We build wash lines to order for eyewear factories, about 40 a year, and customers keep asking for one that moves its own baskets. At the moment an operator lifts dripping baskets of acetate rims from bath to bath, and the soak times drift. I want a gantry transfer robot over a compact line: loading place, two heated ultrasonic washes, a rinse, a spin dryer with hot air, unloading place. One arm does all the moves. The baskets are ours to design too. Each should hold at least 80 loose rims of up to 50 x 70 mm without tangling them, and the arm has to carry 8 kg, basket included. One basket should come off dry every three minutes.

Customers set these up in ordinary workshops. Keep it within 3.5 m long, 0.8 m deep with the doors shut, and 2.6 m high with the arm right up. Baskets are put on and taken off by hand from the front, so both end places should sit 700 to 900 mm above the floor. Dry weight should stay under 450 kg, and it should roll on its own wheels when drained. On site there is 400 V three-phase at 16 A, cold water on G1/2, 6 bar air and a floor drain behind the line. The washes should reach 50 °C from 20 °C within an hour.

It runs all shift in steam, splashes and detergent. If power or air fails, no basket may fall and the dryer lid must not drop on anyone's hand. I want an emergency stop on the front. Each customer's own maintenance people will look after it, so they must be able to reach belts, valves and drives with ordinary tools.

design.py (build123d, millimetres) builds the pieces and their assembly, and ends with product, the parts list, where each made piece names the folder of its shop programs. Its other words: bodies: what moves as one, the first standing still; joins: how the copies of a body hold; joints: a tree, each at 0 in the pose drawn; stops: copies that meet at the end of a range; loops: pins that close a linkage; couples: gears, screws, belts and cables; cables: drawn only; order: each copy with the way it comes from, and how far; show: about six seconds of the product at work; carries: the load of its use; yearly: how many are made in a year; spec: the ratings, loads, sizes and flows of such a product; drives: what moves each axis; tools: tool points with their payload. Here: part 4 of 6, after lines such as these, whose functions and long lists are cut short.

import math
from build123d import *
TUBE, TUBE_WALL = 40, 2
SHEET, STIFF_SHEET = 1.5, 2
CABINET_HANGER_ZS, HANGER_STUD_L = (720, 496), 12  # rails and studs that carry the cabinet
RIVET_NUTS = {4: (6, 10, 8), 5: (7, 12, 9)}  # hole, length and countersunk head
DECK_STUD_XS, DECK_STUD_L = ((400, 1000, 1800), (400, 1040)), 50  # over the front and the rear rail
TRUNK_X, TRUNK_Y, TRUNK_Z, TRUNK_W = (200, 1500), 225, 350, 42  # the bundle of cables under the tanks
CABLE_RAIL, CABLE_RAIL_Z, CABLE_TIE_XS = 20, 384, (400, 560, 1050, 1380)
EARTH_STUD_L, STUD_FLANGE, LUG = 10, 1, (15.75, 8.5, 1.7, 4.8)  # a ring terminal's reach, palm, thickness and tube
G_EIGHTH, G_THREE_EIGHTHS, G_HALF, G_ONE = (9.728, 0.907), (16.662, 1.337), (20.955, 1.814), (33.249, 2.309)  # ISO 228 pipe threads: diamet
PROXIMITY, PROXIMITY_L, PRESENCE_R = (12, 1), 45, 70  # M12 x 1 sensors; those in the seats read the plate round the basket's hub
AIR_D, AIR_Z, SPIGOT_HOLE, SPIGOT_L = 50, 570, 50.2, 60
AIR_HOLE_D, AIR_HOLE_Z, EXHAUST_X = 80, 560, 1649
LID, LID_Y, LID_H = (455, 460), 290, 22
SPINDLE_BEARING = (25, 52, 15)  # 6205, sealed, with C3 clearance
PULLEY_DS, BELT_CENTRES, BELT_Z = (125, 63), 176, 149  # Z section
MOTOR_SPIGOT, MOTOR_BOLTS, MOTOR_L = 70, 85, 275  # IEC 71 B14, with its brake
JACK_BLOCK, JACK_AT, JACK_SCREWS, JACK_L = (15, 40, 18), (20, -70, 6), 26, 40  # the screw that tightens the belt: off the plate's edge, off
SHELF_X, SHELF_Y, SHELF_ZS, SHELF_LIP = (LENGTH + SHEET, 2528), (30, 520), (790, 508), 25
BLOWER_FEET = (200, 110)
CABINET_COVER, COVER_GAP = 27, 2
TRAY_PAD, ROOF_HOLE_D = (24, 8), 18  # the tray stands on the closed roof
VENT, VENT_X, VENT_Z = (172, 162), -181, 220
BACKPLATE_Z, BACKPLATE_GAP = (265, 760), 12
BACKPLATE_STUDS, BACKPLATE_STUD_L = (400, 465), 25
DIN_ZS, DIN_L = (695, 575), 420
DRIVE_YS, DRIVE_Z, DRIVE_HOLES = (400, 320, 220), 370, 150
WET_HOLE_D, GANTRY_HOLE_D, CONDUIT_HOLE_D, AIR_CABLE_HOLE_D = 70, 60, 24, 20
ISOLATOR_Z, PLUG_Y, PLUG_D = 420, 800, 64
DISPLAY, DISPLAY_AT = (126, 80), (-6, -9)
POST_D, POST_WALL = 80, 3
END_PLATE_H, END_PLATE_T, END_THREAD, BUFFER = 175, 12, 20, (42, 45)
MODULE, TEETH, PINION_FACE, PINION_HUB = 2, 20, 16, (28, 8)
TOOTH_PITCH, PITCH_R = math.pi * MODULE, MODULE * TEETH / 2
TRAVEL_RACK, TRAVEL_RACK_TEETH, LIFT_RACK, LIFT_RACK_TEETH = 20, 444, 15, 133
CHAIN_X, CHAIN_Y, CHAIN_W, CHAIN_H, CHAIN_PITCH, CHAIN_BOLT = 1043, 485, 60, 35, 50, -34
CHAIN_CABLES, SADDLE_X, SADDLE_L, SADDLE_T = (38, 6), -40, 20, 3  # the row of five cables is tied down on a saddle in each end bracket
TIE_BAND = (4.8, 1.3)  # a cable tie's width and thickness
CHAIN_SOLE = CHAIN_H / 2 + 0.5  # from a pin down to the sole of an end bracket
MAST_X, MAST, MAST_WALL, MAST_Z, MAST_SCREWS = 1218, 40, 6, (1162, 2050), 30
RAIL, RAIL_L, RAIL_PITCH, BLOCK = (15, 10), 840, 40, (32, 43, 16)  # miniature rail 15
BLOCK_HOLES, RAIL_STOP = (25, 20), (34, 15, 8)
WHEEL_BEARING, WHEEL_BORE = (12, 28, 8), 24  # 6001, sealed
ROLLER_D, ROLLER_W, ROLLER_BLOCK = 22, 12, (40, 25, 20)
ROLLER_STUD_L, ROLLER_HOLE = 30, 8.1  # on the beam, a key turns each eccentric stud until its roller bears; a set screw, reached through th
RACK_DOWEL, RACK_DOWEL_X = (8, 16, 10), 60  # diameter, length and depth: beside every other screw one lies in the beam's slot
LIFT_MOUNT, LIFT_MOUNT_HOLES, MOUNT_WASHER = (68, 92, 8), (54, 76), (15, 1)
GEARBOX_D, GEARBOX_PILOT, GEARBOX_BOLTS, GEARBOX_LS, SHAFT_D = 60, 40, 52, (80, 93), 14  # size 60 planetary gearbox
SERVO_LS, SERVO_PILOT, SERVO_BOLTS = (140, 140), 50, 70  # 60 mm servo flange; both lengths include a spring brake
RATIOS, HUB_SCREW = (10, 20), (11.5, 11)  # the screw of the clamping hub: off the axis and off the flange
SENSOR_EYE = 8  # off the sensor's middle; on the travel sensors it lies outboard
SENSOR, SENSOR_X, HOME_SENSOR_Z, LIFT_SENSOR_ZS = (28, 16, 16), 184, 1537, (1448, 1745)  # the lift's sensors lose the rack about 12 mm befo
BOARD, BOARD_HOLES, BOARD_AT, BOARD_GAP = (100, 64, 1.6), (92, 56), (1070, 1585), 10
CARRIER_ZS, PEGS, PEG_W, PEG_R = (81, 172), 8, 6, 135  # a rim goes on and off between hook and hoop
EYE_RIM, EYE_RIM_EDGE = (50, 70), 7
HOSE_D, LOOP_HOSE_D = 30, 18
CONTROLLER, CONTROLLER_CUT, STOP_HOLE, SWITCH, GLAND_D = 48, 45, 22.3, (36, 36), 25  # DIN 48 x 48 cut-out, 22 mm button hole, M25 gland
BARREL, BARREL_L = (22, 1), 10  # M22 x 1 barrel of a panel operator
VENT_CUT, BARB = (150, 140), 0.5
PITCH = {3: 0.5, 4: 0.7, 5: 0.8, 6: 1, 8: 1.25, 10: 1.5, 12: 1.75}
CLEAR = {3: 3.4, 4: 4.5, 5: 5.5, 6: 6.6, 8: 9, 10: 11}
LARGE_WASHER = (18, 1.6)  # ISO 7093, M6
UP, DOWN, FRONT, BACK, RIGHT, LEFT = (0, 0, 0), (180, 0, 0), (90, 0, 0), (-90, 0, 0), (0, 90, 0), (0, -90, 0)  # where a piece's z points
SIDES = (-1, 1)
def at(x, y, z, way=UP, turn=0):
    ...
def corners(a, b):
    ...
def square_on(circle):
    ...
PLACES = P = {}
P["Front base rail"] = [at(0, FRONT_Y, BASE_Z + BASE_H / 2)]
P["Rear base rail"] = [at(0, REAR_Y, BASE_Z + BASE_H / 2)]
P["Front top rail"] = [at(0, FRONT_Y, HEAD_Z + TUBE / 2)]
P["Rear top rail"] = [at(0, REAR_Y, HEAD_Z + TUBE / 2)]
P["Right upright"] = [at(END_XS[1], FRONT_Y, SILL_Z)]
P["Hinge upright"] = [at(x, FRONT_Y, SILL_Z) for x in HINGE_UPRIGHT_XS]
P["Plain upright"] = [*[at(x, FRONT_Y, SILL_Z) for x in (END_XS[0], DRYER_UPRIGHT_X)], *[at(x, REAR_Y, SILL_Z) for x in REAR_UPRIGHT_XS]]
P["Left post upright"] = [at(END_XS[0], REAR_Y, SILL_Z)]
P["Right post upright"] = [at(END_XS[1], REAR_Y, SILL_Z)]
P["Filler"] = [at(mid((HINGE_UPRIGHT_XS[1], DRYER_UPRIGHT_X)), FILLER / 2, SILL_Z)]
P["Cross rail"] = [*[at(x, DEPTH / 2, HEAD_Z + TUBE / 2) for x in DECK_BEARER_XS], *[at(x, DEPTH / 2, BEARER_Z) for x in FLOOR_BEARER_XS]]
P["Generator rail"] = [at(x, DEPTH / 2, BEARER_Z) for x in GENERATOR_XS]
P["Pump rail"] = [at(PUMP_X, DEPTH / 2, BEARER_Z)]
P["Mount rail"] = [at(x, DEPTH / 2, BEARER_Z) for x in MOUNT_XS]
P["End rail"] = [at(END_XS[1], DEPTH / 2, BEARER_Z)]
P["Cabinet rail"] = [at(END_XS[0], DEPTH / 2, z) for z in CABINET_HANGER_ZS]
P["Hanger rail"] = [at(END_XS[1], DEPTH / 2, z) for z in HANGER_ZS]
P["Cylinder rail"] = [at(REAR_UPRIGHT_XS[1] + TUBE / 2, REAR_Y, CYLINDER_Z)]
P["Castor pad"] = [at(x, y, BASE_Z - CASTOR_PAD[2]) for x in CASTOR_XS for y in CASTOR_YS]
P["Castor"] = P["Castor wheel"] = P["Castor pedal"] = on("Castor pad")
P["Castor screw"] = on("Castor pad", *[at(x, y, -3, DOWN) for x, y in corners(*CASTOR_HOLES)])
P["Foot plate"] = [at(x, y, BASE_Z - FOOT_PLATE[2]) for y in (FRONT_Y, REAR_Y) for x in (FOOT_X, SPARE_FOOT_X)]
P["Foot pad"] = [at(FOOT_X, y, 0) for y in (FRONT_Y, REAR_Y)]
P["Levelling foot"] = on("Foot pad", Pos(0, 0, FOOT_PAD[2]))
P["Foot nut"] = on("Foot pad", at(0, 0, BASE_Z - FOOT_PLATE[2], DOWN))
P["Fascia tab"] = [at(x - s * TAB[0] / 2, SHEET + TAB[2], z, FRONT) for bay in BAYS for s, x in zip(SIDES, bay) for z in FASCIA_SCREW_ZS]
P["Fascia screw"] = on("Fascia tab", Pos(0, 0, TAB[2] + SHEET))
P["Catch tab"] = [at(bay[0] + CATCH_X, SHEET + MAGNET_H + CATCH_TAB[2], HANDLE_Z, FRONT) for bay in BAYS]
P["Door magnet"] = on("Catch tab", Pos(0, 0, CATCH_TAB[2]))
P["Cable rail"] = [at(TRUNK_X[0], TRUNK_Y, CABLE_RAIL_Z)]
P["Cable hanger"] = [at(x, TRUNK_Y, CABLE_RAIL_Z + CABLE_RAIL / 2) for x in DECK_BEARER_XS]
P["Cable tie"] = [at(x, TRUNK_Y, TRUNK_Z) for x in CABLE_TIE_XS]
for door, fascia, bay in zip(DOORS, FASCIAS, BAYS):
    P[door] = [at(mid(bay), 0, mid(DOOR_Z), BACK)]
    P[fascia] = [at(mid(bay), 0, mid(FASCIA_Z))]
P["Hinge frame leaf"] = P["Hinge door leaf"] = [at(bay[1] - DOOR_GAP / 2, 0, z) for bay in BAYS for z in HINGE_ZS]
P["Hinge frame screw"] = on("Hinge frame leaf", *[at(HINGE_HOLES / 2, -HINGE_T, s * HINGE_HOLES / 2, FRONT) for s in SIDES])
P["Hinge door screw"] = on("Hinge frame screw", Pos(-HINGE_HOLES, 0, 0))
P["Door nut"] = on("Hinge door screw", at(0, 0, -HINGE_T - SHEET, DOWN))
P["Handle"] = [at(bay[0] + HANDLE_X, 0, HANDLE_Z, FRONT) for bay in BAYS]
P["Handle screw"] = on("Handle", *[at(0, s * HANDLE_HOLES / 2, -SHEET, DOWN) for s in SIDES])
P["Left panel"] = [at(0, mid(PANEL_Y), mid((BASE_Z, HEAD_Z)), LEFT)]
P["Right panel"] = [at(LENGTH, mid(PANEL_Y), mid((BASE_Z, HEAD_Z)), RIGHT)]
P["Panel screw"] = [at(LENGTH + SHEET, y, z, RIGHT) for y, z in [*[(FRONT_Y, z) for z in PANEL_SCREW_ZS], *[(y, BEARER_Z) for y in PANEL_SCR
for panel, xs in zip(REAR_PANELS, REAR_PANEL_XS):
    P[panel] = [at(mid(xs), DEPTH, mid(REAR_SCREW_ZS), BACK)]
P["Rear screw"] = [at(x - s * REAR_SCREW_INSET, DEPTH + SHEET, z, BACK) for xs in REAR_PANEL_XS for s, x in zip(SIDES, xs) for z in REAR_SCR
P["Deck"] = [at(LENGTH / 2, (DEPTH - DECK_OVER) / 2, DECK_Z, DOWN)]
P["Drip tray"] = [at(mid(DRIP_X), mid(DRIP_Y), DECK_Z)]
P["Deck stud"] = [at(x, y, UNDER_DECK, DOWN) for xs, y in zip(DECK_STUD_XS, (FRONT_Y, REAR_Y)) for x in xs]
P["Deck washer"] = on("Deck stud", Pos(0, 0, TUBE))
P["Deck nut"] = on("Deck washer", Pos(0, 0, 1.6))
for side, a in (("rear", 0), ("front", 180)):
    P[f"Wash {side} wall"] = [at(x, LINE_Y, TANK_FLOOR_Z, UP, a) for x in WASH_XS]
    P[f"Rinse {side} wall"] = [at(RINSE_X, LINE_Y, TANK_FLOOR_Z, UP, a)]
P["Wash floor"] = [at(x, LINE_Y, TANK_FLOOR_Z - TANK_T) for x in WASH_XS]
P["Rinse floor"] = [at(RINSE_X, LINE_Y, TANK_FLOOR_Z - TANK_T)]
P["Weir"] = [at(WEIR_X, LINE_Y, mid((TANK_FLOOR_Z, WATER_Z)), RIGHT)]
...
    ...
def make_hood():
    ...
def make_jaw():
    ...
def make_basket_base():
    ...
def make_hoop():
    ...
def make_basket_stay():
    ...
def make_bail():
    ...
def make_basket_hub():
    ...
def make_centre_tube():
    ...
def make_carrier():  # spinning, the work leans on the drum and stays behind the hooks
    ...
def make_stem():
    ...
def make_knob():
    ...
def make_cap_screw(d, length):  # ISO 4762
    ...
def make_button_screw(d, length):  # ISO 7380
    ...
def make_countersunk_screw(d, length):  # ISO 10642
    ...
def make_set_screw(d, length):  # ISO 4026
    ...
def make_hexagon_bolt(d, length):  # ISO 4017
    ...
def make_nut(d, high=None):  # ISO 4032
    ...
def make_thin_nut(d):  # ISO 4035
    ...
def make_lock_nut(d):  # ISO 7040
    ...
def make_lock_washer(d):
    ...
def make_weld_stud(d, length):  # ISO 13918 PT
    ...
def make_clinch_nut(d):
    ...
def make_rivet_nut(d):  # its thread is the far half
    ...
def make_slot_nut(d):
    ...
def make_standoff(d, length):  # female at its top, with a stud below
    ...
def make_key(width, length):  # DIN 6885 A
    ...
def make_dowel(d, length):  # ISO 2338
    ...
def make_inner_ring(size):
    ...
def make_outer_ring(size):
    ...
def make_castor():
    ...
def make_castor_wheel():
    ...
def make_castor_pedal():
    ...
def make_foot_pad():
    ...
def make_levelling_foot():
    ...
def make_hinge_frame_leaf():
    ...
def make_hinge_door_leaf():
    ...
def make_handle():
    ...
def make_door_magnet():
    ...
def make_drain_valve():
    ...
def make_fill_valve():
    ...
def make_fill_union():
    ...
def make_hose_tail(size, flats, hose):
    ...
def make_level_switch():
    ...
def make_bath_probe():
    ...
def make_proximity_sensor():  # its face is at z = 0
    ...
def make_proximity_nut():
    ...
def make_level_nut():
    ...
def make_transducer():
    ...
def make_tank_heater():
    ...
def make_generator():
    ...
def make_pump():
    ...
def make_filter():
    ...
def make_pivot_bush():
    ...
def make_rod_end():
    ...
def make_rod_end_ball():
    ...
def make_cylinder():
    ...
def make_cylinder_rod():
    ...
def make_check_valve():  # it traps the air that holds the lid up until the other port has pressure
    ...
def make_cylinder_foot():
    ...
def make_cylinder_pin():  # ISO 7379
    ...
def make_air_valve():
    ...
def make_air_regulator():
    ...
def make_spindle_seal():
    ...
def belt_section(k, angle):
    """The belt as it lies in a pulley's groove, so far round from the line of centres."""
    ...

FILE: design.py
def make_v_belt():
    leaves = math.degrees(math.acos((PULLEY_DS[0] - PULLEY_DS[1]) / 2 / BELT_CENTRES))
    with BuildPart() as belt:
        revolve(belt_section(0, leaves), Axis.Z, 360 - 2 * leaves)
        for s in SIDES:
            loft([belt_section(k, s * leaves) for k in range(2)], ruled=True)
        revolve(belt_section(1, -leaves), Axis((BELT_CENTRES, 0, 0), (0, 0, 1)), 2 * leaves)
    return belt.part


def make_dryer_motor():
    with BuildPart() as motor:
        turned([(0, 2.5), (MOTOR_SPIGOT / 2, 2.5), (MOTOR_SPIGOT / 2, 0), (52.5, 0), (52.5, -14), (60, -24), (60, -150), (69, -150), (69, 8 - MOTOR_L), (60, -MOTOR_L), (0, -MOTOR_L)])  # brake and fan lie under the cowl
        with PolarLocations(63, 20):
            with Locations((0, 0, -87)):
                Box(12, 2.5, 120)  # fins
        block(90, (-112, -55), (-130, -40))  # terminal box
        rod(70, -140, -30, CUT)
        rod(SHAFT_D + 1.1, -170, 2.5, CUT)
        rod(6, -12, 0, CUT, square_on(MOTOR_BOLTS))
    return motor.part


def make_dryer_motor_rotor():
    with BuildPart() as rotor:
        rod(69, -139.9, -30.1)
        rod(SHAFT_D + 1, -165, 2)
        rod(SHAFT_D, 2, 30)
        block((4, 9), 5, (8, 28))  # its key
    return rotor.part


def make_hot_air_blower():
    z = AIR_Z - SHELF_ZS[1] - 2
    with BuildPart() as blower:
        slab(BLOWER_FEET[0] + 24, BLOWER_FEET[1] + 24, 6, 0, 6)
        rod(150, 24, 92, places=[(50, 0)])
        rod(90, 6, 108, places=[(50, 0)])
        rod(70, 0, 115, places=[at(0, 0, z, LEFT)])  # heater
        rod(AIR_D, 115, 140, places=[at(0, 0, z, LEFT)])
        rod(AIR_D - 4, 0, 140, CUT, [at(0, 0, z, LEFT)])
        rod(5, 0, 6, CUT, corners(*BLOWER_FEET))
    return blower.part


def louvre(deep):
    slab(*VENT, 5, 0, 5)
    for k in range(11):
        with Locations(at(0, (k - 5) * 13, 6, (-35, 0, 0))):
            Box(VENT[0] - 16, 10, 2)
    block(VENT_CUT[0] - 0.4, VENT_CUT[1] - 0.4, (-deep, 0))
    block(VENT_CUT[0] + 2 * BARB, 30, (-SHEET - 3, -SHEET))  # it snaps in behind the sheet


def make_filter_fan():
    with BuildPart() as fan:
        louvre(60)
        rod(114, -60, -22, CUT)
        rod(50, -58, -22)
    return fan.part


def make_outlet_filter():
    with BuildPart() as outlet:
        louvre(20)
    return outlet.part


def make_din_rail():  # EN 60715, 35 x 7.5
    half = [(13.5, 0), (13.5, 6.5), (17.5, 6.5), (17.5, 7.5), (12.5, 7.5), (12.5, 1)]
    with BuildPart() as rail:
        with BuildSketch(Plane.XZ):
            Polygon(*half, *[(-x, z) for x, z in half[::-1]], align=None)
        extrude(amount=DIN_L / 2, both=True)
        holes("DIN rail", ["DIN screw"], CLEAR[4], 0, 1)
    return rail.part


def make_switchgear(name):
    _, _, wide, high, deep = SWITCHGEAR[name]
    with BuildPart() as unit:
        block(high, wide, (0, 0.65 * deep))
        block(0.55 * high, wide, (0, deep))
        for s in SIDES:
            block((s * 17.5, s * 22), wide, (-4, 0))
            block((s * (17.5 - BARB), s * 17.5), wide, (-4, -1))  # it clips over the rail
    return unit.part


def make_drive(wide, deep):
    with BuildPart() as drive:
        block(DRIVE_HOLES + 16, wide, (0, 4))
        block(DRIVE_HOLES - 20, wide, (4, deep))
        block(DRIVE_HOLES - 60, 14, (deep, deep + 12))  # plugs
        rod(CLEAR[4], 0, 4, CUT, [(s * DRIVE_HOLES / 2, 0) for s in SIDES])
    return drive.part


def make_contacts(w, h, deep):
    """What a 22 mm operator has behind its panel: the ring nut with its contact blocks."""
    with BuildPart() as contacts:
        rod(29, 0, 10)
        block(w, h, (10, deep))
        rod(BARREL[0], 0, 10, CUT)
    return contacts.part


def make_isolator():
    with BuildPart() as isolator:
        slab(64, 64, 5, 0, 8)
        rod(48, 8, 18)
        block(12, 52, (18, 32))
        rod(BARREL[0], -BARREL_L, 0)
    return isolator.part


def make_gland():
    with BuildPart() as gland:
        hexagon(30, 0, 6)
        rod(28, 6, 18)
        rod(GLAND_D, -9, 0)
        rod(14.2, -9, 18, CUT)  # its seal, drawn up on the cable
    return gland.part


def make_gland_nut():
    with BuildPart() as nut:
        hexagon(32, 0, 6)
        rod(GLAND_D, 0, 6, CUT)
    return nut.part


def make_grommet(hole, wall):
    r = hole / 2
    with BuildPart() as grommet:
        turned([(r - 3, 2), (r + 4, 2), (r + 4, 0), (r, 0), (r, -wall), (r + 1.5, -wall), (r + 1, -wall - 2), (r - 3, -wall - 2)])
    return grommet.part


def make_earth_lug():
    reach, palm, thick, across = LUG
    with BuildPart() as lug:
        rod(palm, 0, thick)
        block((0, reach - 6), across, (0, thick))
        rod(across, reach - 7, reach, places=[at(0, 0, across / 2, RIGHT)])
        rod(5.3, 0, thick, CUT)
    return lug.part


def make_cable_tie():
    """Drawn up in a figure of eight round the cable rail and the bundle under it."""
    loops, strap = ((CABLE_RAIL, CABLE_RAIL_Z - TRUNK_Z), (TRUNK_W, 0)), TIE_BAND[1]
    with BuildPart() as tie:
        with BuildSketch(Plane.YZ):
            for grow, mode in ((strap, Mode.ADD), (0, CUT)):
                for across, z in loops:
                    with Locations((0, z)):
                        RectangleRounded(across + 2 * grow, across + 2 * grow, 1.5 * TUBE_WALL + grow, mode=mode)
        extrude(amount=TIE_BAND[0] / 2, both=True)
        block(8, 8, (TRUNK_W / 2, CABLE_RAIL_Z - TRUNK_Z - CABLE_RAIL / 2))  # its head
    return tie.part


def make_temperature_controller():
    with BuildPart() as controller:
        slab(CONTROLLER, CONTROLLER, 2, 0, 8)
        block(CONTROLLER - 8, (-4, 20), (7, 8), CUT)
        rod(5, 8, 9, places=[(x, -14) for x in (-15, -5, 5, 15)])
        block(CONTROLLER_CUT - 0.4, CONTROLLER_CUT - 0.4, (-84, 0))
    return controller.part


def make_panel_clamp(w, h):
    """The frame that grips a panel instrument's case behind the panel."""
    with BuildPart() as clamp:
        block(w + 6, h + 6, (0, 10))
        block(w, h, (0, 10), CUT)
    return clamp.part


def make_box_terminals():
    with BuildPart() as strip:
        block(144, 24, (0, 4))
        block(120, 24, (4, 20))
        holes("Box terminals", ["Box terminal screw"], CLEAR[3], 0, 4)
    return strip.part


def make_mains_plug():
    with BuildPart() as plug:
        turned([(0, 0), (13, 0), (16, 25), (PLUG_D / 2, 50), (PLUG_D / 2, 100), (28, 100), (28, 137), (25, 137), (25, 102), (0, 102)])
    return plug.part


def make_controller_window():
    with BuildPart() as glass:
        block(CONTROLLER - 8, (-4, 20), (7, 8))
    return glass.part


def make_display():
    with BuildPart() as display:
        slab(*DISPLAY, 3, 0, 5)
        block(98, (-19, 23), (4, 5), CUT)
        block(DISPLAY[0] - 10.4, DISPLAY[1] - 10.4, (-32, 0))
    return display.part


def make_display_glass():
    with BuildPart() as glass:
        block(98, (-19, 23), (4, 5))
    return glass.part


def make_stop_button():
    with BuildPart() as button:
        rod(29.5, 0, 11)
        rod(BARREL[0], -BARREL_L, 0)
    return button.part


def make_stop_button_head():
    with BuildPart() as head:
        turned([(0, 11), (11, 11), (11, 20), (20, 22), (20, 32), (16, 37), (0, 39)])
    return head.part


def make_start_switch():
    with BuildPart() as switch:
        slab(*SWITCH, 2, 0, 6)
        rod(24, 6, 10)
        block(8, 26, (10, 22))
        rod(BARREL[0], -BARREL_L, 0)
    return switch.part


def make_buffer():
    with BuildPart() as buffer:
        rod(BUFFER[0], 0, BUFFER[1])
        fillet(buffer.edges().group_by(Axis.Z)[-1], 4)
        rod(8, -END_PLATE_T, 0)
    return buffer.part


def rack(size, teeth):
    """Module 2 rack along x with its back on z = 0; it starts in the middle of a gap."""
    slope, line = math.tan(PRESSURE_ANGLE), size - MODULE
    flank = [(TOOTH_PITCH / 4 - 1.25 * MODULE * slope, line - 1.25 * MODULE), (TOOTH_PITCH / 4 + MODULE * slope, size)]
    tooth = flank + [(TOOTH_PITCH - x, z) for x, z in flank[::-1]]
    points = [(k * TOOTH_PITCH + x, z) for k in range(teeth) for x, z in tooth]
    with BuildSketch(Plane.XZ.offset(-size / 2)) as side:
        Polygon((0, 0), (0, flank[0][1]), *points, (teeth * TOOTH_PITCH, flank[0][1]), (teeth * TOOTH_PITCH, 0), align=None)
    extrude(side.sketch, amount=size, dir=(0, -1, 0))


def make_travel_rack():
    with BuildPart() as bar:
        rack(TRAVEL_RACK, TRAVEL_RACK_TEETH)
        holes("Travel rack", ["Travel rack screw"], CLEAR[6], 0, TRAVEL_RACK)
        holes("Travel rack", ["Travel rack screw"], 11, -TRAVEL_RACK, 0)
        holes("Travel rack", ["Rack dowel"], RACK_DOWEL[0] - JOURNAL_PRESS, -RACK_DOWEL[2], 0)
    return bar.part


def make_lift_rack():
    with BuildPart() as bar:
        rack(LIFT_RACK, LIFT_RACK_TEETH)
        holes("Lift rack", ["Lift rack screw"], 5, MAST, MAST + 7)
    return bar.part


CHAIN_PLATE, CHAIN_PIN, CHAIN_CLEAR = 3, 12, CHAIN_H / 2 + 0.5


def chain_plates(pin_x, to_x, outer):
    """A pair of side plates, round about a pin: the inner pair carries it, the outer pair has its hole."""
    y = CHAIN_W / 2 - (0 if outer else CHAIN_PLATE)
    inside, pin = y - CHAIN_PLATE + 0.1 * outer, [at(pin_x, 0, 0, FRONT)]
    for s in SIDES:
        block((pin_x, to_x), (s * inside, s * y), CHAIN_H)
        rod(CHAIN_H, s * inside, s * y, places=pin)
    for s in SIDES:
        if outer:
            rod(CHAIN_PIN + 0.2, s * inside, s * y, CUT, pin)
        else:
            rod(CHAIN_PIN, s * y, s * (y + CHAIN_PLATE - 1), places=pin)


def make_chain_link():
    middle = (CHAIN_CLEAR, CHAIN_PITCH - CHAIN_CLEAR)
    with BuildPart() as link:
        block(middle, CHAIN_W, CHAIN_H)
        block(middle, CHAIN_W - 4 * CHAIN_PLATE, CHAIN_H - 2 * CHAIN_PLATE, CUT)
        chain_plates(0, middle[0], False)
        chain_plates(CHAIN_PITCH, middle[1], True)
    return link.part


def chain_end(outer):
    with BuildPart() as end:
        block((-CHAIN_PITCH, -CHAIN_CLEAR), CHAIN_W, (-CHAIN_SOLE, CHAIN_H / 2))
        block((-CHAIN_PITCH, 0), CHAIN_W - 18, (CHAIN_PLATE - CHAIN_H / 2, CHAIN_H), CUT)
        with Locations((SADDLE_X, 0, -CHAIN_CABLES[1] / 2)):  # the saddle, and the tie's slot under it
            block(SADDLE_L, CHAIN_CABLES[0], (CHAIN_CABLES[1] / 2 - CHAIN_SOLE, 0))
            block(TIE_BAND[0] + 1, CHAIN_CABLES[0], (-2 * SADDLE_T, -SADDLE_T), CUT)
        chain_plates(0, -CHAIN_CLEAR, outer)
        rod(5, -CHAIN_SOLE, 0, CUT, [(CHAIN_BOLT, s * 25) for s in SIDES])
    return end.part


def make_chain_fixed_end():
    return chain_end(True)


def make_chain_moving_end():
    return chain_end(False)


def make_chain_tie():  # it pulls the cables onto the saddle, so that they can't creep in the chain and drag at their plugs
    (wide, high), strap = CHAIN_CABLES, TIE_BAND[1]
    with BuildPart() as tie:
        with BuildSketch(Plane.YZ):
            with Locations((0, -SADDLE_T / 2)):
                RectangleRounded(wide + 2 * strap, high + SADDLE_T + 2 * strap, strap)
                Rectangle(wide, high + SADDLE_T, mode=CUT)
        extrude(amount=TIE_BAND[0] / 2, both=True)
        block(8, 8, (high / 2, high / 2 + 6))  # its head
    return tie.part


def make_roller_stud():
    with BuildPart() as stud:
        turned([(0, -ROLLER_STUD_L), (4, -ROLLER_STUD_L), (4, 0), (7, 0), (7, 0.45), (5, 0.45), (5, ROLLER_W + 0.55), (7, ROLLER_W + 0.55), (7, ROLLER_W + 2), (0, ROLLER_W + 2)])
        for z in (-ROLLER_STUD_L, ROLLER_W - 2):  # a socket at each end
            hexagon(4, z, z + 4, CUT)
    return stud.part


def make_roller():
    return sleeve(ROLLER_D, 10.04, 0.5, ROLLER_W + 0.5)


def make_gearbox(length):
    with BuildPart() as case:
        rod(GEARBOX_D, 25 - length, 0)
        rod(GEARBOX_PILOT - FIT, 0, 3)
        slab(GEARBOX_D, GEARBOX_D, 3, -length, 25 - length)
        rod(17.05, -10, 3, CUT)
        rod(38.1, 5 - length, -10, CUT)
        rod(SERVO_PILOT + FIT, -length, 3.5 - length, CUT)
        rod(20, -length, 5 - length, CUT)
        rod(8, 0, GEARBOX_D, CUT, [at(HUB_SCREW[0], 0, HUB_SCREW[1] - length, BACK)])
        rod(5, -10, 0, CUT, square_on(GEARBOX_BOLTS))
        rod(4, -length, 12 - length, CUT, square_on(SERVO_BOLTS))
    return case.part

def make_gearbox_output(length):
    with BuildPart() as output:
        turned([(0, 37.1 - length), (19, 37.1 - length), (19, -10.05), (8.5, -10.05), (8.5, 3), (SHAFT_D / 2, 3), (SHAFT_D / 2, 34.5), (SHAFT_D / 2 - 0.5, 35), (0, 35)])
        keyseat("Travel gearbox", P["Pinion key"][:1], 5, 20)
    return output.part


def make_gearbox_input(length):
    with BuildPart() as sun:
        rod(38, 5.05 - length, 37 - length)
        rod(SHAFT_D + FIT, 5 - length, 31 - length, CUT)
        block((0, 20), 1.5, (5 - length, 18 - length), CUT)
        for d, y0, y1 in ((4, -12, 0), (CLEAR[4], 0, 4), (7.5, 4, 20)):
            rod(d, y0, y1, CUT, [at(HUB_SCREW[0], 0, HUB_SCREW[1] - length, BACK)])
    return sun.part


SERVO_PLUGS = 22  # from the servo's back end to its encoder plug; the power plug is as far again


def make_servo(length):
    with BuildPart() as stator:
        slab(GEARBOX_D, GEARBOX_D, 3, -length, 0)
        with Locations(*[(x, y, -7 - length / 2) for x, y in corners(GEARBOX_D, GEARBOX_D)]):
            Box(21, 21, length, mode=CUT)  # room for the flange's screws
        rod(SERVO_PILOT, 0, 3)
        for k in (1, 2):
            block(18, (GEARBOX_D / 2, GEARBOX_D / 2 + 14), (k * SERVO_PLUGS - length - 8, k * SERVO_PLUGS - length + 8))
        rod(CLEAR[4], -7, 0, CUT, square_on(SERVO_BOLTS))
        rod(31, -62, -14, CUT)
        rod(SHAFT_D + 0.05, 15 - length, 3, CUT)
    return stator.part


def make_servo_rotor(length):
    with BuildPart() as rotor:
        rod(SHAFT_D, 16 - length, 30)
        rod(30, -61.95, -14.05)
    return rotor.part


def make_lift_rail():
    with BuildPart() as rail:
        block(RAIL[0], RAIL_L, (0, RAIL[1]))
        for s in SIDES:
            block((s * (RAIL[0] / 2 - 1.2), s * RAIL[0] / 2), RAIL_L, (5.5, 8), CUT)  # ball tracks
        holes("Lift rail", ["Lift rail screw"], 3.5, 0, RAIL[1])
        holes("Lift rail", ["Lift rail screw"], 6, -RAIL[1], 0)
    return rail.part


def make_rail_block():
    with BuildPart() as carriage:
        block(BLOCK[0], BLOCK[1], (4, BLOCK[2]))
        block(RAIL[0] + 0.06, BLOCK[1], (0, RAIL[1] + 0.03), CUT)
        for s in SIDES:
            block((s * (RAIL[0] / 2 - 1.1), s * (RAIL[0] / 2 + 1)), BLOCK[1], (5.53, 7.97))  # the balls
        rod(3, BLOCK[2] - 5, BLOCK[2], CUT, corners(*BLOCK_HOLES))
    return carriage.part


def make_sensor():
    with BuildPart() as sensor:
        slab(*SENSOR[:2], 1.5, 0, SENSOR[2])
        holes("Sensor", P["Sensor screw"][:2], CLEAR[3], 0, SENSOR[2])
        holes("Sensor", P["Sensor screw"][:2], 6, -SENSOR[2], 0)
        rod(8, SENSOR[2] - 0.2, SENSOR[2], CUT, [(SENSOR_EYE, 0)])
    return sensor.part


def make_spectacle_rims():
    # Six loose rims hang on each peg; they are drawn as one piece
    a, b = EYE_RIM[0] / 2 - EYE_RIM_EDGE, EYE_RIM[1] / 2 - EYE_RIM_EDGE
    hang = b * math.sqrt(1 - (PEG_W / 2 / a) ** 2)
    with BuildPart() as rims:
        with BuildSketch(*[Plane.YZ.offset(PEG_R - 48 + 7 * k) for k in range(6)]):
            with Locations((0, -hang)):
                Ellipse(EYE_RIM[0] / 2, EYE_RIM[1] / 2)
                Ellipse(a, b, mode=CUT)
        extrude(amount=5)
    return rims.part


# ---------------------------------------------------------------- assembly
def copies(name, piece):
    return [place * piece for place in PLACES[name]]


if __name__ == "__main__":
    assembly = Compound(children=[
        *copies("Front base rail", make_front_base_rail()),  # Front base rail
        *copies("Rear base rail", make_rear_base_rail()),  # Rear base rail
        *copies("Front top rail", make_front_top_rail()),  # Front top rail
        *copies("Rear top rail", make_rear_top_rail()),  # Rear top rail
        *copies("Right upright", make_right_upright()),  # Right upright
        *copies("Hinge upright", make_hinge_upright()),  # Hinge upright
        *copies("Left post upright", make_left_post_upright()),  # Left post upright
        *copies("Right post upright", make_right_post_upright()),  # Right post upright
        *copies("Filler", make_filler()),  # Filler
        *copies("Cross rail", make_cross_rail()),  # Cross rail
        *copies("Cabinet rail", make_cross_rail()),  # Cabinet rail
        *copies("Generator rail", make_generator_rail()),  # Generator rail
        *copies("Pump rail", make_pump_rail()),  # Pump rail
        *copies("Mount rail", make_mount_rail()),  # Mount rail
        *copies("End rail", make_end_rail()),  # End rail
        *copies("Hanger rail", make_hanger_rail()),  # Hanger rail
        *copies("Cylinder rail", make_cylinder_rail()),  # Cylinder rail
        *copies("Castor pad", make_castor_pad()),  # Castor pad
        *copies("Foot plate", make_foot_plate()),  # Foot plate
        *copies("Fascia tab", make_tab()),  # Fascia tab
        *copies("Tank tab", make_tab()),  # Tank tab
        *copies("Catch tab", make_catch_tab()),  # Catch tab
        *copies("Left fascia", make_left_fascia()),  # Left fascia
        *copies("Middle fascia", make_middle_fascia()),  # Middle fascia
        *copies("Right fascia", make_right_fascia()),  # Right fascia
        *copies("Deck", make_deck()),  # Deck
        *copies("Drip tray", make_drip_tray()),  # Drip tray
        *copies("Bowl", make_bowl()),  # Bowl
        *copies("Bowl floor", make_bowl_floor()),  # Bowl floor
        *copies("Bowl collar", make_bowl_collar()),  # Bowl collar
        *copies("Air spigot", make_air_spigot()),  # Air spigot
        *copies("Lid pan", make_lid_pan()),  # Lid pan
        *copies("Lid lever", make_lid_lever()),  # Lid lever
        *copies("Lid shaft", make_lid_shaft()),  # Lid shaft
        *copies("Rod spacer", make_rod_spacer()),  # Rod spacer
        *copies("Dryer bed", make_dryer_bed()),  # Dryer bed
        *copies("Spindle", make_spindle()),  # Spindle
        *copies("Upper shelf", make_upper_shelf()),  # Upper shelf
        *copies("Lower shelf", make_lower_shelf()),  # Lower shelf
        *copies("Shelf side", make_shelf_side()),  # Shelf side
        *copies("Blower base", make_blower_base()),  # Blower base
        *copies("Blower cover", make_blower_cover()),  # Blower cover
        *copies("Top tray", make_top_tray()),  # Top tray
        *copies("Nameplate", make_nameplate()),  # Nameplate
        *copies("Duct", make_duct()),  # Duct
        *copies("Duct cover", make_duct_cover()),  # Duct cover
        *copies("Left post", make_left_post()),  # Left post
        *copies("Right post", make_right_post()),  # Right post
        *copies("Post arm", make_post_arm()),  # Post arm
        *copies("Arm cap", make_arm_cap()),  # Arm cap
        *copies("Seat plate", make_seat_plate()),  # Seat plate
        *copies("Fish plate", make_fish_plate()),  # Fish plate
        *copies("Bearing spacer", make_bearing_spacer()),  # Bearing spacer
        *copies("Axle sleeve", make_axle_sleeve()),  # Axle sleeve
        *copies("Keeper spacer", make_keeper_spacer()),  # Keeper spacer
        *copies("Chain bracket", make_chain_bracket()),  # Chain bracket
        *copies("Hood", make_hood()),  # Hood
        *copies("Basket base", make_basket_base()),  # Basket base
        *copies("Hoop", make_hoop()),  # Hoop
        *copies("Basket stay", make_basket_stay()),  # Basket stay
        *copies("Bail", make_bail()),  # Bail
        *copies("Basket hub", make_basket_hub()),  # Basket hub
        *copies("Centre tube", make_centre_tube()),  # Centre tube
        *copies("Carrier", make_carrier()),  # Carrier
        *copies("Stem", make_stem()),  # Stem
        *copies("Plain upright", make_plain_upright()),  # Plain upright
        *copies("Long sleeve", make_long_sleeve()),  # Long sleeve
        *copies("Pivot sleeve", make_pivot_sleeve()),  # Pivot sleeve
        *copies("Deck sleeve", make_deck_sleeve()),  # Deck sleeve
        *copies("Belt guard", make_belt_guard()),  # Belt guard
        *copies("Motor plate", make_motor_plate()),  # Motor plate
        *copies("Drum floor", make_drum_floor()),  # Drum floor
        *copies("Drum", make_drum()),  # Drum
        *copies("Drum mouth", make_drum_mouth()),  # Drum mouth
        *copies("Transducer cover", make_transducer_cover()),  # Transducer cover
        *copies("Cable rail", make_cable_rail()),  # Cable rail
        *copies("Cable hanger", make_cable_hanger()),  # Cable hanger
        *copies("Wheel axle", make_wheel_axle()),  # Wheel axle
        *copies("Frame sleeve", make_bolt_sleeve()),  # Frame sleeve
        *copies("Post sleeve", make_bolt_sleeve()),  # Post sleeve
        *copies("Wash rear wall", make_wash_rear_wall()),  # Wash rear wall
        *copies("Wash front wall", make_wash_front_wall()),  # Wash front wall
        *copies("Rinse rear wall", make_rinse_rear_wall()),  # Rinse rear wall
        *copies("Rinse front wall", make_rinse_front_wall()),  # Rinse front wall
        *copies("Wash floor", make_wash_floor()),  # Wash floor
        *copies("Rinse floor", make_rinse_floor()),  # Rinse floor
        *copies("Weir", make_weir()),  # Weir
        *copies("Basket rest", make_basket_rest()),  # Basket rest
        *copies("Drain nipple", make_drain_nipple()),  # Drain nipple
        *copies("Fill nipple", make_fill_nipple()),  # Fill nipple
        *copies("Overflow nipple", make_overflow_nipple()),  # Overflow nipple
        *copies("Left door", make_left_door()),  # Left door
        *copies("Middle door", make_middle_door()),  # Middle door
        *copies("Right door", make_right_door()),  # Right door
        *copies("Left panel", make_left_panel()),  # Left panel
        *copies("Right panel", make_right_panel()),  # Right panel
        *copies("Wash rear panel", make_wash_rear_panel()),  # Wash rear panel
        *copies("Rinse rear panel", make_rinse_rear_panel()),  # Rinse rear panel
        *copies("Dryer rear panel", make_dryer_rear_panel()),  # Dryer rear panel
        *copies("Lid top", make_lid_top()),  # Lid top
        *copies("Cabinet", make_cabinet()),  # Cabinet
        *copies("Cabinet floor", make_cabinet_floor()),  # Cabinet floor
        *copies("Cabinet roof", make_cabinet_roof()),  # Cabinet roof
        *copies("Mouth frame", make_mouth_frame()),  # Mouth frame
        *copies("Tray pad", make_tray_pad()),  # Tray pad
        *copies("Cabinet cover", make_cabinet_cover()),  # Cabinet cover
        *copies("Control box", make_control_box()),  # Control box
        *copies("Control lid", make_control_lid()),  # Control lid
        *copies("Lid tab", make_lid_tab()),  # Lid tab
        *copies("Carriage cover", make_carriage_cover()),  # Carriage cover
        *copies("Backplate", make_backplate()),  # Backplate
        *copies("Home flag", make_home_flag()),  # Home flag
        *copies("Limit flag", make_limit_flag()),  # Limit flag
        *copies("Beam", make_beam()),  # Beam
        *copies("Mast", make_mast()),  # Mast
        *copies("Chain tray", make_chain_tray()),  # Chain tray
        *copies("Tray foot", make_tray_foot()),  # Tray foot
        *copies("End plate", make_end_plate()),  # End plate
        *copies("Front plate", make_front_plate()),  # Front plate
        *copies("Lift mount", make_lift_mount()),  # Lift mount
        *copies("Stop block", make_stop_block()),  # Stop block
        *copies("Roller block", make_roller_block()),  # Roller block
        *copies("Tie bar", make_tie_bar()),  # Tie bar
        *copies("Mast cap", make_mast_cap()),  # Mast cap
        *copies("Jaw", make_jaw()),  # Jaw
        *copies("Lid arm", make_lid_arm()),  # Lid arm
        *copies("Pivot block", make_pivot_block()),  # Pivot block
        *copies("Spindle housing", make_spindle_housing()),  # Spindle housing
        *copies("Spindle pulley", make_spindle_pulley()),  # Spindle pulley
        *copies("Motor pulley", make_motor_pulley()),  # Motor pulley
        *copies("Turntable", make_turntable()),  # Turntable
        *copies("Jack block", make_jack_block()),  # Jack block
        *copies("Rear plate", make_rear_plate()),  # Rear plate
        *copies("Pinion", make_pinion()),  # Pinion
        *copies("Wheel", make_wheel()),  # Wheel
        *copies("Locator", make_locator()),  # Locator
        *copies("Rail stop", make_rail_stop()),  # Rail stop
        *copies("Knob", make_knob()),  # Knob
        *copies("Load seat", make_seat_disc()),  # Load seat
        *copies("Unload seat", make_seat_disc()),  # Unload seat
        *copies("Dryer rim", make_dryer_rim()),  # Dryer rim
        *copies("Drum lining", make_drum_lining()),  # Drum lining
        *copies("Legend plate", make_legend_plate()),  # Legend plate
        *copies("Label plate", make_label_plate()),  # Label plate
        *copies("Stop collar", make_stop_collar()),  # Stop collar
        *copies("Carriage board", make_carriage_board()),  # Carriage board
        *copies("Castor screw", make_cap_screw(8, 12)),  # Castor screw
        *copies("Foot nut", make_nut(12)),  # Foot nut
        *copies("Fascia screw", make_button_screw(4, 8)),  # Fascia screw
        *copies("Transducer cover screw", make_button_screw(4, 8)),  # Transducer cover screw
        *copies("Hinge frame screw", make_button_screw(5, 20)),  # Hinge frame screw
        *copies("Hinge door screw", make_button_screw(5, 10)),  # Hinge door screw
        *copies("Door nut", make_clinch_nut(5)),  # Door nut
        *copies("Handle screw", make_button_screw(6, 10)),  # Handle screw
        *copies("Panel screw", make_button_screw(4, 12)),  # Panel screw
        *copies("Rear screw", make_button_screw(4, 12)),  # Rear screw
        *copies("Deck nut", make_lock_nut(6)),  # Deck nut
        *copies("Hanger nut", make_nut(6)),  # Hanger nut
        *copies("Earth stud nut", make_lock_nut(5)),  # Earth stud nut
        *copies("Backplate stud nut", make_lock_nut(5)),  # Backplate stud nut
        *copies("Roller nut", make_lock_nut(8)),  # Roller nut
        *copies("Cylinder pin nut", make_lock_nut(8)),  # Cylinder pin nut
        *copies("Rod lock nut", make_thin_nut(10)),  # Rod lock nut
        *copies("Generator screw", make_cap_screw(5, 16)),  # Generator screw
        *copies("Pump screw", make_cap_screw(5, 16)),  # Pump screw
        *copies("Rim screw", make_cap_screw(5, 12)),  # Rim screw
        *copies("Lid screw", make_button_screw(6, 35)),  # Lid screw
        *copies("Pivot screw", make_cap_screw(6, 55)),  # Pivot screw
        *copies("Lid set screw", make_set_screw(6, 10)),  # Lid set screw
        *copies("Shaft bolt", make_hexagon_bolt(8, 16)),  # Shaft bolt
        *copies("Lever bolt", make_cap_screw(8, 65)),  # Lever bolt
        *copies("Lever nut", make_lock_nut(8)),  # Lever nut
        *copies("Rod bolt", make_cap_screw(10, 70)),  # Rod bolt
        *copies("Rod nut", make_lock_nut(10)),  # Rod nut
        *copies("Cylinder foot screw", make_cap_screw(5, 20)),  # Cylinder foot screw
        *copies("Air valve screw", make_cap_screw(4, 35)),  # Air valve screw
        *copies("Regulator screw", make_cap_screw(4, 16)),  # Regulator screw
        *copies("Bed screw", make_cap_screw(8, 65)),  # Bed screw
        *copies("Bed nut", make_lock_nut(8)),  # Bed nut
        *copies("Drum screw", make_button_screw(5, 12)),  # Drum screw
        *copies("Motor clamp screw", make_cap_screw(6, 16)),  # Motor clamp screw
        *copies("Jack block screw", make_cap_screw(5, 25)),  # Jack block screw
        *copies("Jack screw", make_set_screw(6, JACK_L)),  # Jack screw
        *copies("Housing screw", make_cap_screw(6, 20)),  # Housing screw
        *copies("Spindle screw", make_cap_screw(6, 16)),  # Spindle screw
        *copies("Dryer motor screw", make_cap_screw(6, 20)),  # Dryer motor screw
        *copies("Motor pulley screw", make_set_screw(5, 8)),  # Motor pulley screw
        *copies("Shelf screw", make_cap_screw(5, 16)),  # Shelf screw
        *copies("Blower screw", make_cap_screw(5, 10)),  # Blower screw
        *copies("Blower cover screw", make_button_screw(4, 6)),  # Blower cover screw
        *copies("Corner screw", make_button_screw(4, 6)),  # Corner screw
        *copies("Cabinet cover screw", make_button_screw(4, 8)),  # Cabinet cover screw
        *copies("Top tray screw", make_button_screw(4, 8)),  # Top tray screw
        *copies("Nameplate screw", make_button_screw(3, 5)),  # Nameplate screw
        *copies("Earth screw", make_cap_screw(5, 8)),  # Earth screw
        *copies("Earth nut", make_clinch_nut(5)),  # Earth nut
        *copies("Guard screw", make_button_screw(4, 16)),  # Guard screw
        *copies("Guard nut", make_clinch_nut(4)),  # Guard nut
        *copies("Blower cover nut", make_clinch_nut(4)),  # Blower cover nut
        *copies("Corner nut", make_clinch_nut(4)),  # Corner nut
        *copies("Nameplate nut", make_clinch_nut(3)),  # Nameplate nut
        *copies("Backplate nut", make_clinch_nut(4)),  # Backplate nut
        *copies("Duct nut", make_clinch_nut(4)),  # Duct nut
        *copies("Box terminal nut", make_clinch_nut(3)),  # Box terminal nut
        *copies("DIN screw", make_button_screw(4, 6)),  # DIN screw
        *copies("Drive screw", make_cap_screw(4, 8)),  # Drive screw
        *copies("Fish bolt", make_hexagon_bolt(8, 55)),  # Fish bolt
        *copies("Post bolt", make_hexagon_bolt(8, 130)),  # Post bolt
        *copies("Post nut", make_lock_nut(8)),  # Post nut
        *copies("Duct screw", make_cap_screw(5, 16)),  # Duct screw
        *copies("Duct cover screw", make_button_screw(4, 6)),  # Duct cover screw
        *copies("Control box screw", make_cap_screw(5, 16)),  # Control box screw
        *copies("Control lid screw", make_button_screw(4, 6)),  # Control lid screw
        *copies("Box terminal screw", make_button_screw(3, 8)),  # Box terminal screw
        *copies("Beam screw", make_cap_screw(8, 16)),  # Beam screw
        *copies("End screw", make_cap_screw(8, 25)),  # End screw
        *copies("Travel rack screw", make_cap_screw(6, 25)),  # Travel rack screw
        *copies("Rack dowel", make_dowel(*RACK_DOWEL[:2])),  # Rack dowel
        *copies("Home flag screw", make_cap_screw(6, 12)),  # Home flag screw
        *copies("Limit flag screw", make_countersunk_screw(6, 16)),  # Limit flag screw
        *copies("Tray screw", make_cap_screw(5, 35)),  # Tray screw
        *copies("Chain fixed screw", make_button_screw(5, 12)),  # Chain fixed screw
        *copies("Chain moving screw", make_button_screw(5, 12)),  # Chain moving screw
        *copies("Cover screw", make_button_screw(4, 10)),  # Cover screw
        *copies("Front tie screw", make_cap_screw(6, 25)),  # Front tie screw
        *copies("Rear tie screw", make_cap_screw(6, 25)),  # Rear tie screw
        *copies("Axle screw", make_cap_screw(6, 16)),  # Axle screw
        *copies("Roller block screw", make_cap_screw(5, 20)),  # Roller block screw
        *copies("Roller lock screw", make_set_screw(5, 10)),  # Roller lock screw
        *copies("Lift mount screw", make_cap_screw(5, 20)),  # Lift mount screw
        *copies("Travel gearbox screw", make_cap_screw(5, 20)),  # Travel gearbox screw
        *copies("Lift gearbox screw", make_cap_screw(5, 16)),  # Lift gearbox screw
        *copies("Servo screw", make_cap_screw(4, 16)),  # Servo screw
        *copies("Hub screw", make_cap_screw(4, 12)),  # Hub screw
        *copies("Pinion screw", make_set_screw(4, 6)),  # Pinion screw
        *copies("Rail block screw", make_cap_screw(3, 16)),  # Rail block screw
        *copies("Stop block screw", make_cap_screw(4, 25)),  # Stop block screw
        *copies("Sensor screw", make_cap_screw(3, 20)),  # Sensor screw
        *copies("Board screw", make_cap_screw(3, 6)),  # Board screw
        *copies("Chain bracket screw", make_cap_screw(5, 12)),  # Chain bracket screw
        *copies("Mast cap screw", make_button_screw(4, 12)),  # Mast cap screw
        *copies("Lift rail screw", make_cap_screw(3, 12)),  # Lift rail screw
        *copies("Rail stop screw", make_cap_screw(4, 14)),  # Rail stop screw
        *copies("Lift rack screw", make_button_screw(5, 45)),  # Lift rack screw
        *copies("Hood screw", make_cap_screw(4, 16)),  # Hood screw
        *copies("Jaw screw", make_button_screw(5, 12)),  # Jaw screw
        *copies("Locator screw", make_cap_screw(6, 20)),  # Locator screw
        *copies("Seat screw", make_cap_screw(6, 30)),  # Seat screw
        *copies("Locator nut", make_clinch_nut(6)),  # Locator nut
        *copies("Knob nut", make_nut(8)),  # Knob nut
        *copies("Castor", make_castor()),  # Castor
        *copies("Castor wheel", make_castor_wheel()),  # Castor wheel
        *copies("Castor pedal", make_castor_pedal()),  # Castor pedal
        *copies("Foot pad", make_foot_pad()),  # Foot pad
        *copies("Levelling foot", make_levelling_foot()),  # Levelling foot
        *copies("Door magnet", make_door_magnet()),  # Door magnet
        *copies("Hinge frame leaf", make_hinge_frame_leaf()),  # Hinge frame leaf
        *copies("Hinge door leaf", make_hinge_door_leaf()),  # Hinge door leaf
        *copies("Handle", make_handle()),  # Handle
        *copies("Drain valve", make_drain_valve()),  # Drain valve
        *copies("Fill valve", make_fill_valve()),  # Fill valve
        *copies("Fill union", make_fill_union()),  # Fill union
        *copies("Level switch", make_level_switch()),  # Level switch
        *copies("Bath probe", make_bath_probe()),  # Bath probe
        *copies("Level nut", make_level_nut()),  # Level nut
        *copies("Transducer", make_transducer()),  # Transducer
        *copies("Tank heater", make_tank_heater()),  # Tank heater
        *copies("Generator", make_generator()),  # Generator
        *copies("Pump", make_pump()),  # Pump
        *copies("Filter", make_filter()),  # Filter
        *copies("Lid spacer", sleeve(14, CLEAR[6], 0, LID_H - 2 * SHEET)),  # Lid spacer
        *copies("Pivot bush", make_pivot_bush()),  # Pivot bush
        *copies("Rod end", make_rod_end()),  # Rod end
        *copies("Rod end ball", make_rod_end_ball()),  # Rod end ball
        *copies("Cylinder", make_cylinder()),  # Cylinder
        *copies("Cylinder rod", make_cylinder_rod()),  # Cylinder rod
        *copies("Cylinder foot", make_cylinder_foot()),  # Cylinder foot
        *copies("Cylinder pin", make_cylinder_pin()),  # Cylinder pin
        *copies("Air valve", make_air_valve()),  # Air valve
        *copies("Check valve", make_check_valve()),  # Check valve
        *copies("Air regulator", make_air_regulator()),  # Air regulator
        *copies("Spindle bearing inner", make_inner_ring(SPINDLE_BEARING)),  # Spindle bearing inner
        *copies("Spindle bearing outer", make_outer_ring(SPINDLE_BEARING)),  # Spindle bearing outer
        *copies("Wheel bearing inner", make_inner_ring(WHEEL_BEARING)),  # Wheel bearing inner
        *copies("Wheel bearing outer", make_outer_ring(WHEEL_BEARING)),  # Wheel bearing outer
        *copies("Spindle seal", make_spindle_seal()),  # Spindle seal
        *copies("V-belt", make_v_belt()),  # V-belt
        *copies("Lock washer", make_lock_washer(6)),  # Lock washer
        *copies("Deck stud", make_weld_stud(6, DECK_STUD_L)),  # Deck stud
        *copies("Deck washer", sleeve(12, 6.4, 0, 1.6)),  # Deck washer
        *copies("Hanger washer", sleeve(12, 6.4, 0, 1.6)),  # Hanger washer
        *copies("Earth stud", make_weld_stud(5, EARTH_STUD_L)),  # Earth stud
        *copies("Hanger stud", make_weld_stud(6, HANGER_STUD_L)),  # Hanger stud
        *copies("Backplate stud", make_weld_stud(5, BACKPLATE_STUD_L)),  # Backplate stud
        *copies("Earth lug", make_earth_lug()),  # Earth lug
        *copies("Cable tie", make_cable_tie()),  # Cable tie
        *copies("Drain tail", make_hose_tail(G_ONE, 40, HOSE_D)),  # Drain tail
        *copies("Loop tail", make_hose_tail(G_HALF, 27, LOOP_HOSE_D)),  # Loop tail
        *copies("Spindle key", make_key(6, 20)),  # Spindle key
        *copies("Pinion key", make_key(5, 20)),  # Pinion key
        *copies("Spindle washer", sleeve(28, CLEAR[6], 0, 2)),  # Spindle washer
        *copies("Dryer motor", make_dryer_motor()),  # Dryer motor
        *copies("Dryer motor rotor", make_dryer_motor_rotor()),  # Dryer motor rotor
        *copies("Hot-air blower", make_hot_air_blower()),  # Hot-air blower
        *copies("Cover post", make_standoff(4, CABINET_COVER + COVER_GAP - SHEET)),  # Cover post
        *copies("Board spacer", make_standoff(3, BOARD_GAP)),  # Board spacer
        *copies("Filter fan", make_filter_fan()),  # Filter fan
        *copies("Outlet filter", make_outlet_filter()),  # Outlet filter
        *copies("Cover gasket", make_cover_gasket()),  # Cover gasket
        *copies("Backplate spacer", sleeve(14, 7, 0, BACKPLATE_GAP)),  # Backplate spacer
        *copies("DIN rail", make_din_rail()),  # DIN rail
        *copies("Breaker", make_switchgear("Breaker")),  # Breaker
        *copies("Contactor", make_switchgear("Contactor")),  # Contactor
        *copies("Safety relay", make_switchgear("Safety relay")),  # Safety relay
        *copies("Standstill monitor", make_switchgear("Standstill monitor")),  # Standstill monitor
        *copies("Power supply", make_switchgear("Power supply")),  # Power supply
        *copies("Heater relays", make_switchgear("Heater relays")),  # Heater relays
        *copies("Load relays", make_switchgear("Load relays")),  # Load relays
        *copies("PLC", make_switchgear("PLC")),  # PLC
        *copies("Terminals", make_switchgear("Terminals")),  # Terminals
        *copies("Servo drive", make_drive(50, 140)),  # Servo drive
        *copies("Inverter", make_drive(72, 130)),  # Inverter
        *copies("Isolator", make_isolator()),  # Isolator
        *copies("Isolator contacts", make_contacts(50, 56, 68)),  # Isolator contacts
        *copies("Mains plug", make_mains_plug()),  # Mains plug
        *copies("Gland", make_gland()),  # Gland
        *copies("Gland nut", make_gland_nut()),  # Gland nut
        *copies("Air grommet", make_grommet(AIR_HOLE_D, SHEET)),  # Air grommet
        *copies("Grommet", make_grommet(GANTRY_HOLE_D, SHEET)),  # Grommet
        *copies("Wall grommet", make_grommet(WET_HOLE_D, 2 * SHEET)),  # Wall grommet
        *copies("Duct grommet", make_grommet(CONDUIT_HOLE_D, STIFF_SHEET + POST_WALL)),  # Duct grommet
        *copies("Post grommet", make_grommet(CONDUIT_HOLE_D, POST_WALL)),  # Post grommet
        *copies("Panel grommet", make_grommet(AIR_CABLE_HOLE_D, SHEET)),  # Panel grommet
        *copies("Lead grommet", make_grommet(AIR_CABLE_HOLE_D, SHEET)),  # Lead grommet
        *copies("Shelf grommet", make_grommet(AIR_CABLE_HOLE_D, SHEET)),  # Shelf grommet
        *copies("Roof grommet", make_grommet(ROOF_HOLE_D, SHEET)),  # Roof grommet
        *copies("Rivet nut", make_rivet_nut(5)),  # Rivet nut
        *copies("Post rivet nut", make_rivet_nut(5)),  # Post rivet nut
        *copies("Small rivet nut", make_rivet_nut(4)),  # Small rivet nut
        *copies("Locator washer", sleeve(LARGE_WASHER[0], 6.4, 0, LARGE_WASHER[1])),  # Locator washer
        *copies("Axle washer", sleeve(LARGE_WASHER[0], 6.4, 0, LARGE_WASHER[1])),  # Axle washer
        *copies("Lift mount washer", sleeve(MOUNT_WASHER[0], 5.3, 0, MOUNT_WASHER[1])),  # Lift mount washer
        *copies("Motor clamp washer", sleeve(LARGE_WASHER[0], 6.4, 0, LARGE_WASHER[1])),  # Motor clamp washer
        *copies("Shaft washer", sleeve(24, 8.4, 0, 2)),  # Shaft washer
        *copies("Temperature controller", make_temperature_controller()),  # Temperature controller
        *copies("Controller window", make_controller_window()),  # Controller window
        *copies("Display", make_display()),  # Display
        *copies("Display glass", make_display_glass()),  # Display glass
        *copies("Stop button", make_stop_button()),  # Stop button
        *copies("Stop contacts", make_contacts(22, 38, 45)),  # Stop contacts
        *copies("Start contacts", make_contacts(22, 38, 45)),  # Start contacts
        *copies("Stop button head", make_stop_button_head()),  # Stop button head
        *copies("Start switch", make_start_switch()),  # Start switch
        *copies("Controller clamp", make_panel_clamp(CONTROLLER_CUT - 0.4, CONTROLLER_CUT - 0.4)),  # Controller clamp
        *copies("Display clamp", make_panel_clamp(DISPLAY[0] - 10.4, DISPLAY[1] - 10.4)),  # Display clamp
        *copies("Box terminals", make_box_terminals()),  # Box terminals
        *copies("Beam nut", make_slot_nut(8)),  # Beam nut
        *copies("Slot nut", make_slot_nut(6)),  # Slot nut
        *copies("Buffer", make_buffer()),  # Buffer
        *copies("Travel rack", make_travel_rack()),  # Travel rack
        *copies("Lift rack", make_lift_rack()),  # Lift rack
        *copies("Chain link", make_chain_link()),  # Chain link
        *copies("Chain fixed end", make_chain_fixed_end()),  # Chain fixed end
        *copies("Chain moving end", make_chain_moving_end()),  # Chain moving end
        *copies("Chain tie", make_chain_tie()),  # Chain tie
        *copies("Roller stud", make_roller_stud()),  # Roller stud
        *copies("Roller", make_roller()),  # Roller
        *copies("Lift rail", make_lift_rail()),  # Lift rail
        *copies("Rail block", make_rail_block()),  # Rail block
        *copies("Sensor", make_sensor()),  # Sensor
        *copies("Seat sensor", make_proximity_sensor()),  # Seat sensor
        *copies("Lid sensor", make_proximity_sensor()),  # Lid sensor
        *copies("Proximity nut", make_proximity_nut()),  # Proximity nut
        *copies("Spectacle rims", make_spectacle_rims()),  # Spectacle rims
        *copies("Travel gearbox", make_gearbox(GEARBOX_LS[0])),  # Travel gearbox
        *copies("Travel gearbox output", make_gearbox_output(GEARBOX_LS[0])),  # Travel gearbox output
        *copies("Travel gearbox input", make_gearbox_input(GEARBOX_LS[0])),  # Travel gearbox input
        *copies("Travel servo", make_servo(SERVO_LS[0])),  # Travel servo
        *copies("Travel servo rotor", make_servo_rotor(SERVO_LS[0])),  # Travel servo rotor
        *copies("Lift gearbox", make_gearbox(GEARBOX_LS[1])),  # Lift gearbox
        *copies("Lift gearbox output", make_gearbox_output(GEARBOX_LS[1])),  # Lift gearbox output
        *copies("Lift gearbox input", make_gearbox_input(GEARBOX_LS[1])),  # Lift gearbox input
        *copies("Lift servo", make_servo(SERVO_LS[1])),  # Lift servo
        *copies("Lift servo rotor", make_servo_rotor(SERVO_LS[1])),  # Lift servo rotor
    ])


# ---------------------------------------------------------------- pieces
SS304, SS316, DC01, AL6061, POM = "stainless steel 304", "stainless steel 316", "steel DC01", "aluminium 6061-T6", "acetal (POM)"
STEEL, ANODISED, BLUE, WHITE, GREY = "stainless steel", "aluminium", "#0550b4 paint", "#d6d6d0 paint", "#c3c8cc paint"


def made(folder, material, finish, **more):
    return {"folder": folder, "material": material, "finish": finish, **more}


def bought(name, material, finish, grams, **more):
    return {"bought": name, "material": material, "finish": finish, "grams": grams, **more}


def thread(d, z0, z1, x=0, y=0, male=False):
    return {"male": male, "d": d, "pitch": PITCH[d], "from": [x, y, z0], "to": [x, y, z1]}


def pipe_thread(size, male, z0, z1):
    return {"male": male, "d": size[0], "pitch": size[1], "from": [0, 0, z0], "to": [0, 0, z1]}


def sensor_seat(x, y, high):
    return {**pipe_thread(PROXIMITY, False, 0, high), "from": [x, y, 0], "to": [x, y, high]}


def rivet_thread(d):
    return thread(d, -RIVET_NUTS[d][1] / 2, -RIVET_NUTS[d][1])


def standoff_threads(d, length):
    return [thread(d, 0, -6, male=True), thread(d, length, length - 2 * d - 1)]


def gearbox_threads(length):
    return [thread(5, 0, -10, x, y) for x, y in square_on(GEARBOX_BOLTS)] + [thread(4, -length, 12 - length, x, y) for x, y in square_on(SERVO_BOLTS)]


def hub_thread(length):
    return {"male": False, "d": 4, "pitch": PITCH[4], "from": [HUB_SCREW[0], -0.75, HUB_SCREW[1] - length], "to": [HUB_SCREW[0], -12, HUB_SCREW[1] - length]}


HARD_STAINLESS = "hardened stainless steel A286"  # clinch nuts made for stainless sheet, which they must be harder than
PIECES = {
    "Front base rail": made("front_base_rail", SS304, STEEL),
    "Rear base rail": made("rear_base_rail", SS304, STEEL),
    "Front top rail": made("front_top_rail", SS304, STEEL),
    "Rear top rail": made("rear_top_rail", SS304, STEEL),
    "Right upright": made("right_upright", SS304, STEEL),
    "Hinge upright": made("hinge_upright", SS304, STEEL),
    "Left post upright": made("left_post_upright", SS304, STEEL),
    "Right post upright": made("right_post_upright", SS304, STEEL),
    "Filler": made("filler", SS304, STEEL),
    "Cross rail": made("cross_rail", SS304, STEEL),
    "Cabinet rail": made("cross_rail", SS304, STEEL),
    "Generator rail": made("generator_rail", SS304, STEEL),
    "Pump rail": made("pump_rail", SS304, STEEL),
    "Mount rail": made("mount_rail", SS304, STEEL),
    "End rail": made("end_rail", SS304, STEEL),
    "Hanger rail": made("hanger_rail", SS304, STEEL),
    "Cylinder rail": made("cylinder_rail", SS304, STEEL),
    "Castor pad": made("castor_pad", SS304, STEEL),
    "Foot plate": made("foot_plate", SS304, STEEL),
    "Fascia tab": made("fascia_tab", SS304, STEEL),
    "Tank tab": made("fascia_tab", SS304, STEEL),
    "Catch tab": made("catch_tab", SS304, STEEL),
    "Left fascia": made("left_fascia", SS304, STEEL),
    "Middle fascia": made("middle_fascia", SS304, STEEL),
    "Right fascia": made("right_fascia", SS304, STEEL),
    "Deck": made("deck", SS304, STEEL),
    "Drip tray": made("drip_tray", SS304, STEEL),
    "Bowl": made("bowl", SS304, STEEL),
    "Bowl floor": made("bowl_floor", SS304, STEEL),
    "Bowl collar": made("bowl_collar", SS304, STEEL),
    "Air spigot": made("air_spigot", SS304, STEEL),
    "Lid pan": made("lid_pan", SS304, STEEL),
    "Lid lever": made("lid_lever", SS304, STEEL),
    "Lid shaft": made("lid_shaft", SS304, STEEL),
    "Rod spacer": made("rod_spacer", SS304, STEEL),
    "Dryer bed": made("dryer_bed", SS304, STEEL),
    "Spindle": made("spindle", SS304, STEEL),
    "Upper shelf": made("upper_shelf", SS304, STEEL),
    "Lower shelf": made("lower_shelf", SS304, STEEL),
    "Shelf side": made("shelf_side", SS304, STEEL),
    "Blower base": made("blower_base", SS304, STEEL),
    "Blower cover": made("blower_cover", SS304, STEEL),
    "Top tray": made("top_tray", SS304, STEEL),
    "Nameplate": made("nameplate", SS304, STEEL),
    "Duct": made("duct", SS304, STEEL),

    "Duct cover": made("duct_cover", SS304, STEEL),
    "Left post": made("left_post", SS304, STEEL),
    "Right post": made("right_post", SS304, STEEL),
    "Post arm": made("post_arm", SS304, STEEL),
    "Arm cap": made("arm_cap", SS304, STEEL),
